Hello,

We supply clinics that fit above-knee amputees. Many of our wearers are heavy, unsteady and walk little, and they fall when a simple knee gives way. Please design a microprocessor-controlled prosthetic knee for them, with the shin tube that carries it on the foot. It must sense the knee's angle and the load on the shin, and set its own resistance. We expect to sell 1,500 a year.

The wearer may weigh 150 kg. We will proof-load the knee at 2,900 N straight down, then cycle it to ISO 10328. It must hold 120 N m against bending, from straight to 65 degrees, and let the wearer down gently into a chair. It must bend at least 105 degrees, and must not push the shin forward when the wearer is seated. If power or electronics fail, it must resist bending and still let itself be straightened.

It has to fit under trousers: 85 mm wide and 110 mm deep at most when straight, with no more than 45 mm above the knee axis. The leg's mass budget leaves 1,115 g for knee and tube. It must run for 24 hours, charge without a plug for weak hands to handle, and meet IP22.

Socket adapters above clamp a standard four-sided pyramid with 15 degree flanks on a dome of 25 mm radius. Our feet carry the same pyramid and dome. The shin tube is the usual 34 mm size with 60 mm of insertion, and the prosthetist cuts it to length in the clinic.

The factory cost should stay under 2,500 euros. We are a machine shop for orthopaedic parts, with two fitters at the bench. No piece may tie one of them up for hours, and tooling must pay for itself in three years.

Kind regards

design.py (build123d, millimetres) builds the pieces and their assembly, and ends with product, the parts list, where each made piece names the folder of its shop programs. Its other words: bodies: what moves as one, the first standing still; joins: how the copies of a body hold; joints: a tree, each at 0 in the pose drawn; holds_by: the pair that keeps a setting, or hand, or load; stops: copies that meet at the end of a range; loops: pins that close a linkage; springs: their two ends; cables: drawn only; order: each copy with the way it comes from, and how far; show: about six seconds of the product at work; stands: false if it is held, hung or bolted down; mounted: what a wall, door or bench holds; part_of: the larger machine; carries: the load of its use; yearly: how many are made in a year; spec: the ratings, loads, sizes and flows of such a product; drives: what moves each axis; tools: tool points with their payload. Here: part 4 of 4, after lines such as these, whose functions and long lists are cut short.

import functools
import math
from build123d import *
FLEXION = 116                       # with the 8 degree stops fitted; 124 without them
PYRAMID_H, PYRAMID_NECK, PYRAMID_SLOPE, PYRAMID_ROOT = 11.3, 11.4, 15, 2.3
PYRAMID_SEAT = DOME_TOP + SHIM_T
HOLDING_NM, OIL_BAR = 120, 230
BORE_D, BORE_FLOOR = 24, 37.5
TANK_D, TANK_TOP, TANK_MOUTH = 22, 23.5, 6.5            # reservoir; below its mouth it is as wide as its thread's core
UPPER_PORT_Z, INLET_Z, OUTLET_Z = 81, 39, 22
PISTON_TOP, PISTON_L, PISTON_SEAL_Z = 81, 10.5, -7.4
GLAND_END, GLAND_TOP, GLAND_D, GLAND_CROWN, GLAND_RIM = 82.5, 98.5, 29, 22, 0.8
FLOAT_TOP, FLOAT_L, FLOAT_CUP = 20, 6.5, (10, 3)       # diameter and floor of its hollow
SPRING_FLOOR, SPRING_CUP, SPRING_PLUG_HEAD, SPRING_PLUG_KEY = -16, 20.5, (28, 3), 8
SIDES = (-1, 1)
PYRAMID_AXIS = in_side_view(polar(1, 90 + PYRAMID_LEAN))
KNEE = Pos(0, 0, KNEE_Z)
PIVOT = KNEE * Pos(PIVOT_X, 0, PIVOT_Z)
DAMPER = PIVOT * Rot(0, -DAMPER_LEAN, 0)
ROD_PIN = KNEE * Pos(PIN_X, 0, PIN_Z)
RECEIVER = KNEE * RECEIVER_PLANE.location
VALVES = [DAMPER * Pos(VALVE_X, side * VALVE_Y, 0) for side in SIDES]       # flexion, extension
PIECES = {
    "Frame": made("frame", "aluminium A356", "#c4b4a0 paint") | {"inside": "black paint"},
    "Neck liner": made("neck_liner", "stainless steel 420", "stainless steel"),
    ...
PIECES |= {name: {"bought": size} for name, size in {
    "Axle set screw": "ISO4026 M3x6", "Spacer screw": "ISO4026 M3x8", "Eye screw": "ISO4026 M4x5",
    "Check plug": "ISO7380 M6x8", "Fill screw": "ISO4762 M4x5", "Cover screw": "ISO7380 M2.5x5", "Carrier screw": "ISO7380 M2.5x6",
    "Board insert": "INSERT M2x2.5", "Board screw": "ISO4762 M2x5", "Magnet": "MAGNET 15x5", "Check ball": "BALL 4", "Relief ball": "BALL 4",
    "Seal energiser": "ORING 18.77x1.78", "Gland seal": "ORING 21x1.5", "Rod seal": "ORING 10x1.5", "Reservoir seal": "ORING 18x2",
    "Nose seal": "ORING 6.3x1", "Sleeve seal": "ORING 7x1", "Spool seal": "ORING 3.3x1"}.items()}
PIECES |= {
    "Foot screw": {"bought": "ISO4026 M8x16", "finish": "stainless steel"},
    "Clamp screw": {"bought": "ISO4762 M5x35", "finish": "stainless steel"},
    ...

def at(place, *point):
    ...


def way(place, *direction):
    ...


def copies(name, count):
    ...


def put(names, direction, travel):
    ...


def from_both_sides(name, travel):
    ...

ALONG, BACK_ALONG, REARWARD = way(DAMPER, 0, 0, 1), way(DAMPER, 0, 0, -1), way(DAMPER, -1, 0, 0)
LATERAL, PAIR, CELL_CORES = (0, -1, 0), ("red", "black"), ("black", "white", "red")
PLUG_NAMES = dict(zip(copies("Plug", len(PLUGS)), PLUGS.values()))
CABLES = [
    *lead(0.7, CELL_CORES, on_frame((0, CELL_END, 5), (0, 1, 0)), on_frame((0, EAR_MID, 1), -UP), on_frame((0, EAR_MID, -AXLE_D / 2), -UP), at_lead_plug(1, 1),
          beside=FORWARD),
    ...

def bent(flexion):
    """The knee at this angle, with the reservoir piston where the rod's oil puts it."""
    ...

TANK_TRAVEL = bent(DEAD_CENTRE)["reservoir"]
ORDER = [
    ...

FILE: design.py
    *({"group": f"fitting {k}", "steps": [{"put": [f"Pivot fitting-{k}"]}, put(f"Pivot bush-{k}", (0, -side, 0), 8)]} for k, side in enumerate(SIDES, 1)),
    {"put": ["Frame-1"]}, put("Neck liner-1", (0, 0, -1), 50), *from_both_sides("Axle insert", 8),
    put("@receiver", way(RECEIVER, 0, 0, 1), 15), put("Receiver screw-1", way(RECEIVER, 0, 0, 1), 10),
    put(["@electronics", "@damper"], (0, 0, 1), 195), *from_both_sides("Pivot pin", 22),
    *(put(f"@fitting {k}", (0, side, 0), 12) for k, side in enumerate(SIDES, 1)),
    put("@head", (0, 0, 1), 50), put("Knee axle-1", (0, -1, 0), 70), *from_both_sides("Yoke pin", 20), put("Axle set screw-1", (0, 0, 1), 12),
    put("Cell-1", (0, -1, 0), 60), put("Cell pad-1", (0, -1, 0), 10), {"put": ["Lead bush-1"], "path": [[0, 0, -9], [-25, 0, 0]]},
    put(["Cell plug-1", "Coil plug-1"], (-1, 0, 0), 25), *from_both_sides("Axle screw", 8),
    put("Rod pin-1", (0, 1, 0), 60), put("Eye screw-1", REARWARD, 14),
    put("Top cover-1", (0, 0, 1), 45), put("Axle cap-1", (0, -1, 0), 12), put("Left axle cap-1", (0, 1, 0), 12), *from_both_sides("Pivot cap", 6),
    # The bung is put round the knee's lead below the neck, and pushed up with it
    put("Tube bung-1", (0, 0, -1), 68), put("@collar", (0, 0, -1), 25), put("@tube", (0, 0, -1), 65), put("Clamp screw-1", (0, 1, 0), 42)]

product = {
    "name": "Microprocessor-controlled prosthetic knee",
    "yearly": 1500,
    "part_of": "prosthetic leg",
    "stands": False,
    "mounted": ["Foot receiver-1"],
    "pieces": PIECES,
    "bodies": {
        "frame": ["Frame-1"],
        "head": ["Head-1", "Pyramid-1", "Pyramid shim-1", "Pyramid dowel-1", "Bearing spacer-1", "Magnet-1", *copies("Needle bearing", 2),
                 *copies("Thrust washer", 2), *copies("Spacer screw", 2), *copies("Rod bush", 2), *copies("Flexion stop", 2), *copies("Stop screw", 2)],
        "cylinder": ["Cylinder block-1", "Gland-1", "Gland seal-1", "Rod seal-1", "Rod guide-1", "Wiper-1", "Extension spring-1", "Spring plug-1",
                     "Check plug-1", "Check plug seal-1", "Check retainer-1", "Relief ball-1", "Relief spring-1", "Relief screw-1", "Fill screw-1", "Fill seal-1",
                     "Hydraulic cover-1", "Oil thermistor-1", *copies("Check ball", 2), *copies("Check spring", 2), *PLUG_NAMES,
                     *copies("Valve sleeve", 2), *copies("Nose seal", 2), *copies("Sleeve seal", 2),
                     *copies("Valve motor", 2), *copies("Cover screw", 2), *copies("Pivot pin", 2), *copies("Pivot cap", 2)],
        "rod": ["Piston rod-1", "Piston-1", "Seal energiser-1", "Piston seal-1", "Wear ring-1", "Rod eye-1", "Eye screw-1", "Rod pin-1"],
        "reservoir piston": ["Reservoir piston-1", "Reservoir seal-1"],
        "flexion spool": ["Valve spool-1", "Spool seal-1", "Motor shaft-1"],
        "extension spool": ["Valve spool-2", "Spool seal-2", "Motor shaft-2"]},
    # Anaerobic adhesive locks the threads of pyramid, piston, rod eye, gland, spring plug, check retainer, relief screw, valve sleeves, motors,
    # pivot pins and set screws, and seals those of piston and relief screw. The damper's O-rings are PTFE-coated NBR: 70 Shore A on both pistons,
    # 80 on the rod, and 90 elsewhere.
    "joins": [
        *([name, "Frame-1", "press"] for name in [*copies("Axle insert", 2), *copies("Pivot fitting", 2), *copies("Yoke pin", 2)]),
        *([name, "Stop yoke-1", "glue"] for name in [*copies("Bumper", 2), "Angle sensor-1"]),
        *([name, "Head-1", "press"] for name in [*copies("Needle bearing", 2), *copies("Thrust washer", 2), *copies("Rod bush", 2), "Pyramid dowel-1"]),
        *([name, "Stop yoke-1", "press"] for name in [*copies("Yoke pin", 2), *copies("Peg grommet", 2), "Lead bush-1"]),
        *([name, "Cylinder block-1", "press"] for name in PLUG_NAMES),
        *(["Top cover-1", name, "snap"] for name in copies("Peg grommet", 2)),
        *([name, "Board carrier-1", "press"] for name in copies("Board insert", 3)),      # knurled and heat-set
        *([name, "Foot receiver-1", "glue"] for name in [*copies("Strain gauge", 2), "Load board-1", "Shin tube-1"]),
        *([f"{piece}-{k}", f"{seat}-{k}", "press"] for k in (1, 2) for piece, seat in (("Pivot cap", "Pivot pin"), ("Pivot bush", "Pivot fitting"))),
        ["Axle cap-1", "Axle screw-1", "snap"], ["Left axle cap-1", "Axle screw-2", "snap"], ["Tube bung-1", "Frame-1", "glue"],
        ["Neck liner-1", "Frame-1", "glue"], ["Carrier pad-1", "Board carrier-1", "glue"],
        ["Light pipe-1", "Board cover-1", "press"], ["Sound mesh-1", "Board cover-1", "glue"],
        ["Rod guide-1", "Gland-1", "press"], ["Wiper-1", "Gland-1", "press"], ["Magnet-1", "Head-1", "glue"], ["Oil thermistor-1", "Cylinder block-1", "glue"],
        ["Charging coil-1", "Charging receiver-1", "glue"], ["Collar-1", "Frame-1", "clamp"], ["Frame-1", "Shin tube-1", "clamp"]],
    "joints": [
        {"name": "knee", "type": "hinge", "on": "frame", "moves": "head", "at": at(KNEE, 0, 0, 0), "axis": LATERAL, "range": [0, FLEXION],
         "holds_by": ["Piston seal-1", "Cylinder block-1"]},      # held by the oil that a shut valve traps behind this seal
        {"name": "lower pivot", "type": "hinge", "on": "frame", "moves": "cylinder", "at": at(PIVOT, 0, 0, 0), "axis": LATERAL},
        {"name": "piston", "type": "slide", "on": "cylinder", "moves": "rod", "at": at(DAMPER, 0, 0, PISTON_TOP), "axis": ALONG, "range": [-31.5, 0.5]},
        {"name": "reservoir", "type": "slide", "on": "cylinder", "moves": "reservoir piston", "at": at(DAMPER, 0, 0, FLOAT_TOP), "axis": ALONG,
         "range": [TANK_TRAVEL, 0], "holds_by": "load"},      # it floats on the oil, which carries the spring and ends its travel
        *({"name": f"{name} valve", "type": "hinge", "on": "cylinder", "moves": f"{name} spool", "at": at(valve, 0, 0, INLET_Z), "axis": ALONG, "range": [0, 90]}
          for name, valve in zip(("flexion", "extension"), VALVES))],
    "loops": [{"between": ["rod", "head"], "at": at(ROD_PIN, 0, 0, 0), "axis": LATERAL}],
    "stops": [{"joint": "knee", "at": 0, "between": ["Head-1", "Bumper-1"]}, {"joint": "knee", "at": FLEXION, "between": ["Flexion stop-1", "Stop yoke-1"]}],
    "springs": [{"copy": "Extension spring-1", "from": ["cylinder", at(DAMPER, 0, 0, SPRING_FLOOR)],
                 "to": ["reservoir piston", at(DAMPER, 0, 0, FLOAT_TOP - FLOAT_L)]}],
    "drives": [{"joint": f"{name} valve", "by": [f"Valve motor-{k}", f"Motor shaft-{k}"], "rated": 0.03, "peak": 0.08, "speed": 900}
               for k, name in ((1, "flexion"), (2, "extension"))],
    "cables": CABLES,
    "order": ORDER,
    "carries": [{"on": ["Pyramid-1"], "newtons": 1470}],
    "show": [{"move": {**bent(10), "flexion valve": 50}, "seconds": 0.6}, {"move": {**bent(0), "flexion valve": 0}, "seconds": 0.5},
             {"move": bent(65), "seconds": 0.9}, {"move": {**bent(0), "extension valve": 55, "flexion valve": 90}, "seconds": 0.9},
             {"move": {**bent(FLEXION), "extension valve": 0, "flexion valve": 45}, "seconds": 1.8},
             {"move": {**bent(0), "flexion valve": 90}, "seconds": 1.5}],
    "tools": [{"on": "Pyramid-1", "at": at(KNEE, *PYRAMID_AXIS * (PYRAMID_SEAT + PYRAMID_H)), "payload_kg": 150}],
    "spec": {"grams": 1115, "volts": 3.7, "run_hours": 24, "ip": 22,
             "loads": [{"on": "Pyramid-1", "newtons": 2900, "way": [0, 0, -1]}, {"joint": "knee", "newton_metres": HOLDING_NM},
                       {"in": "Cylinder block-1", "bar": OIL_BAR}],
             "flows": [{"of": "oil", "bar": OIL_BAR, "in": at(DAMPER, 0, 0, BORE_FLOOR + 10), "out": at(DAMPER, 0, 0, (FLOAT_TOP + TANK_TOP) / 2),
                        "open": {"flexion valve": 0}, "shut": {"flexion valve": 90}, "bore": 2},
                       {"of": "oil", "bar": OIL_BAR, "in": at(DAMPER, -8.5, 0, (PISTON_TOP + GLAND_END) / 2), "out": at(DAMPER, 0, 0, (FLOAT_TOP + TANK_TOP) / 2),
                        "open": {"extension valve": 0}, "shut": {"extension valve": 90}, "bore": 2}]},
}
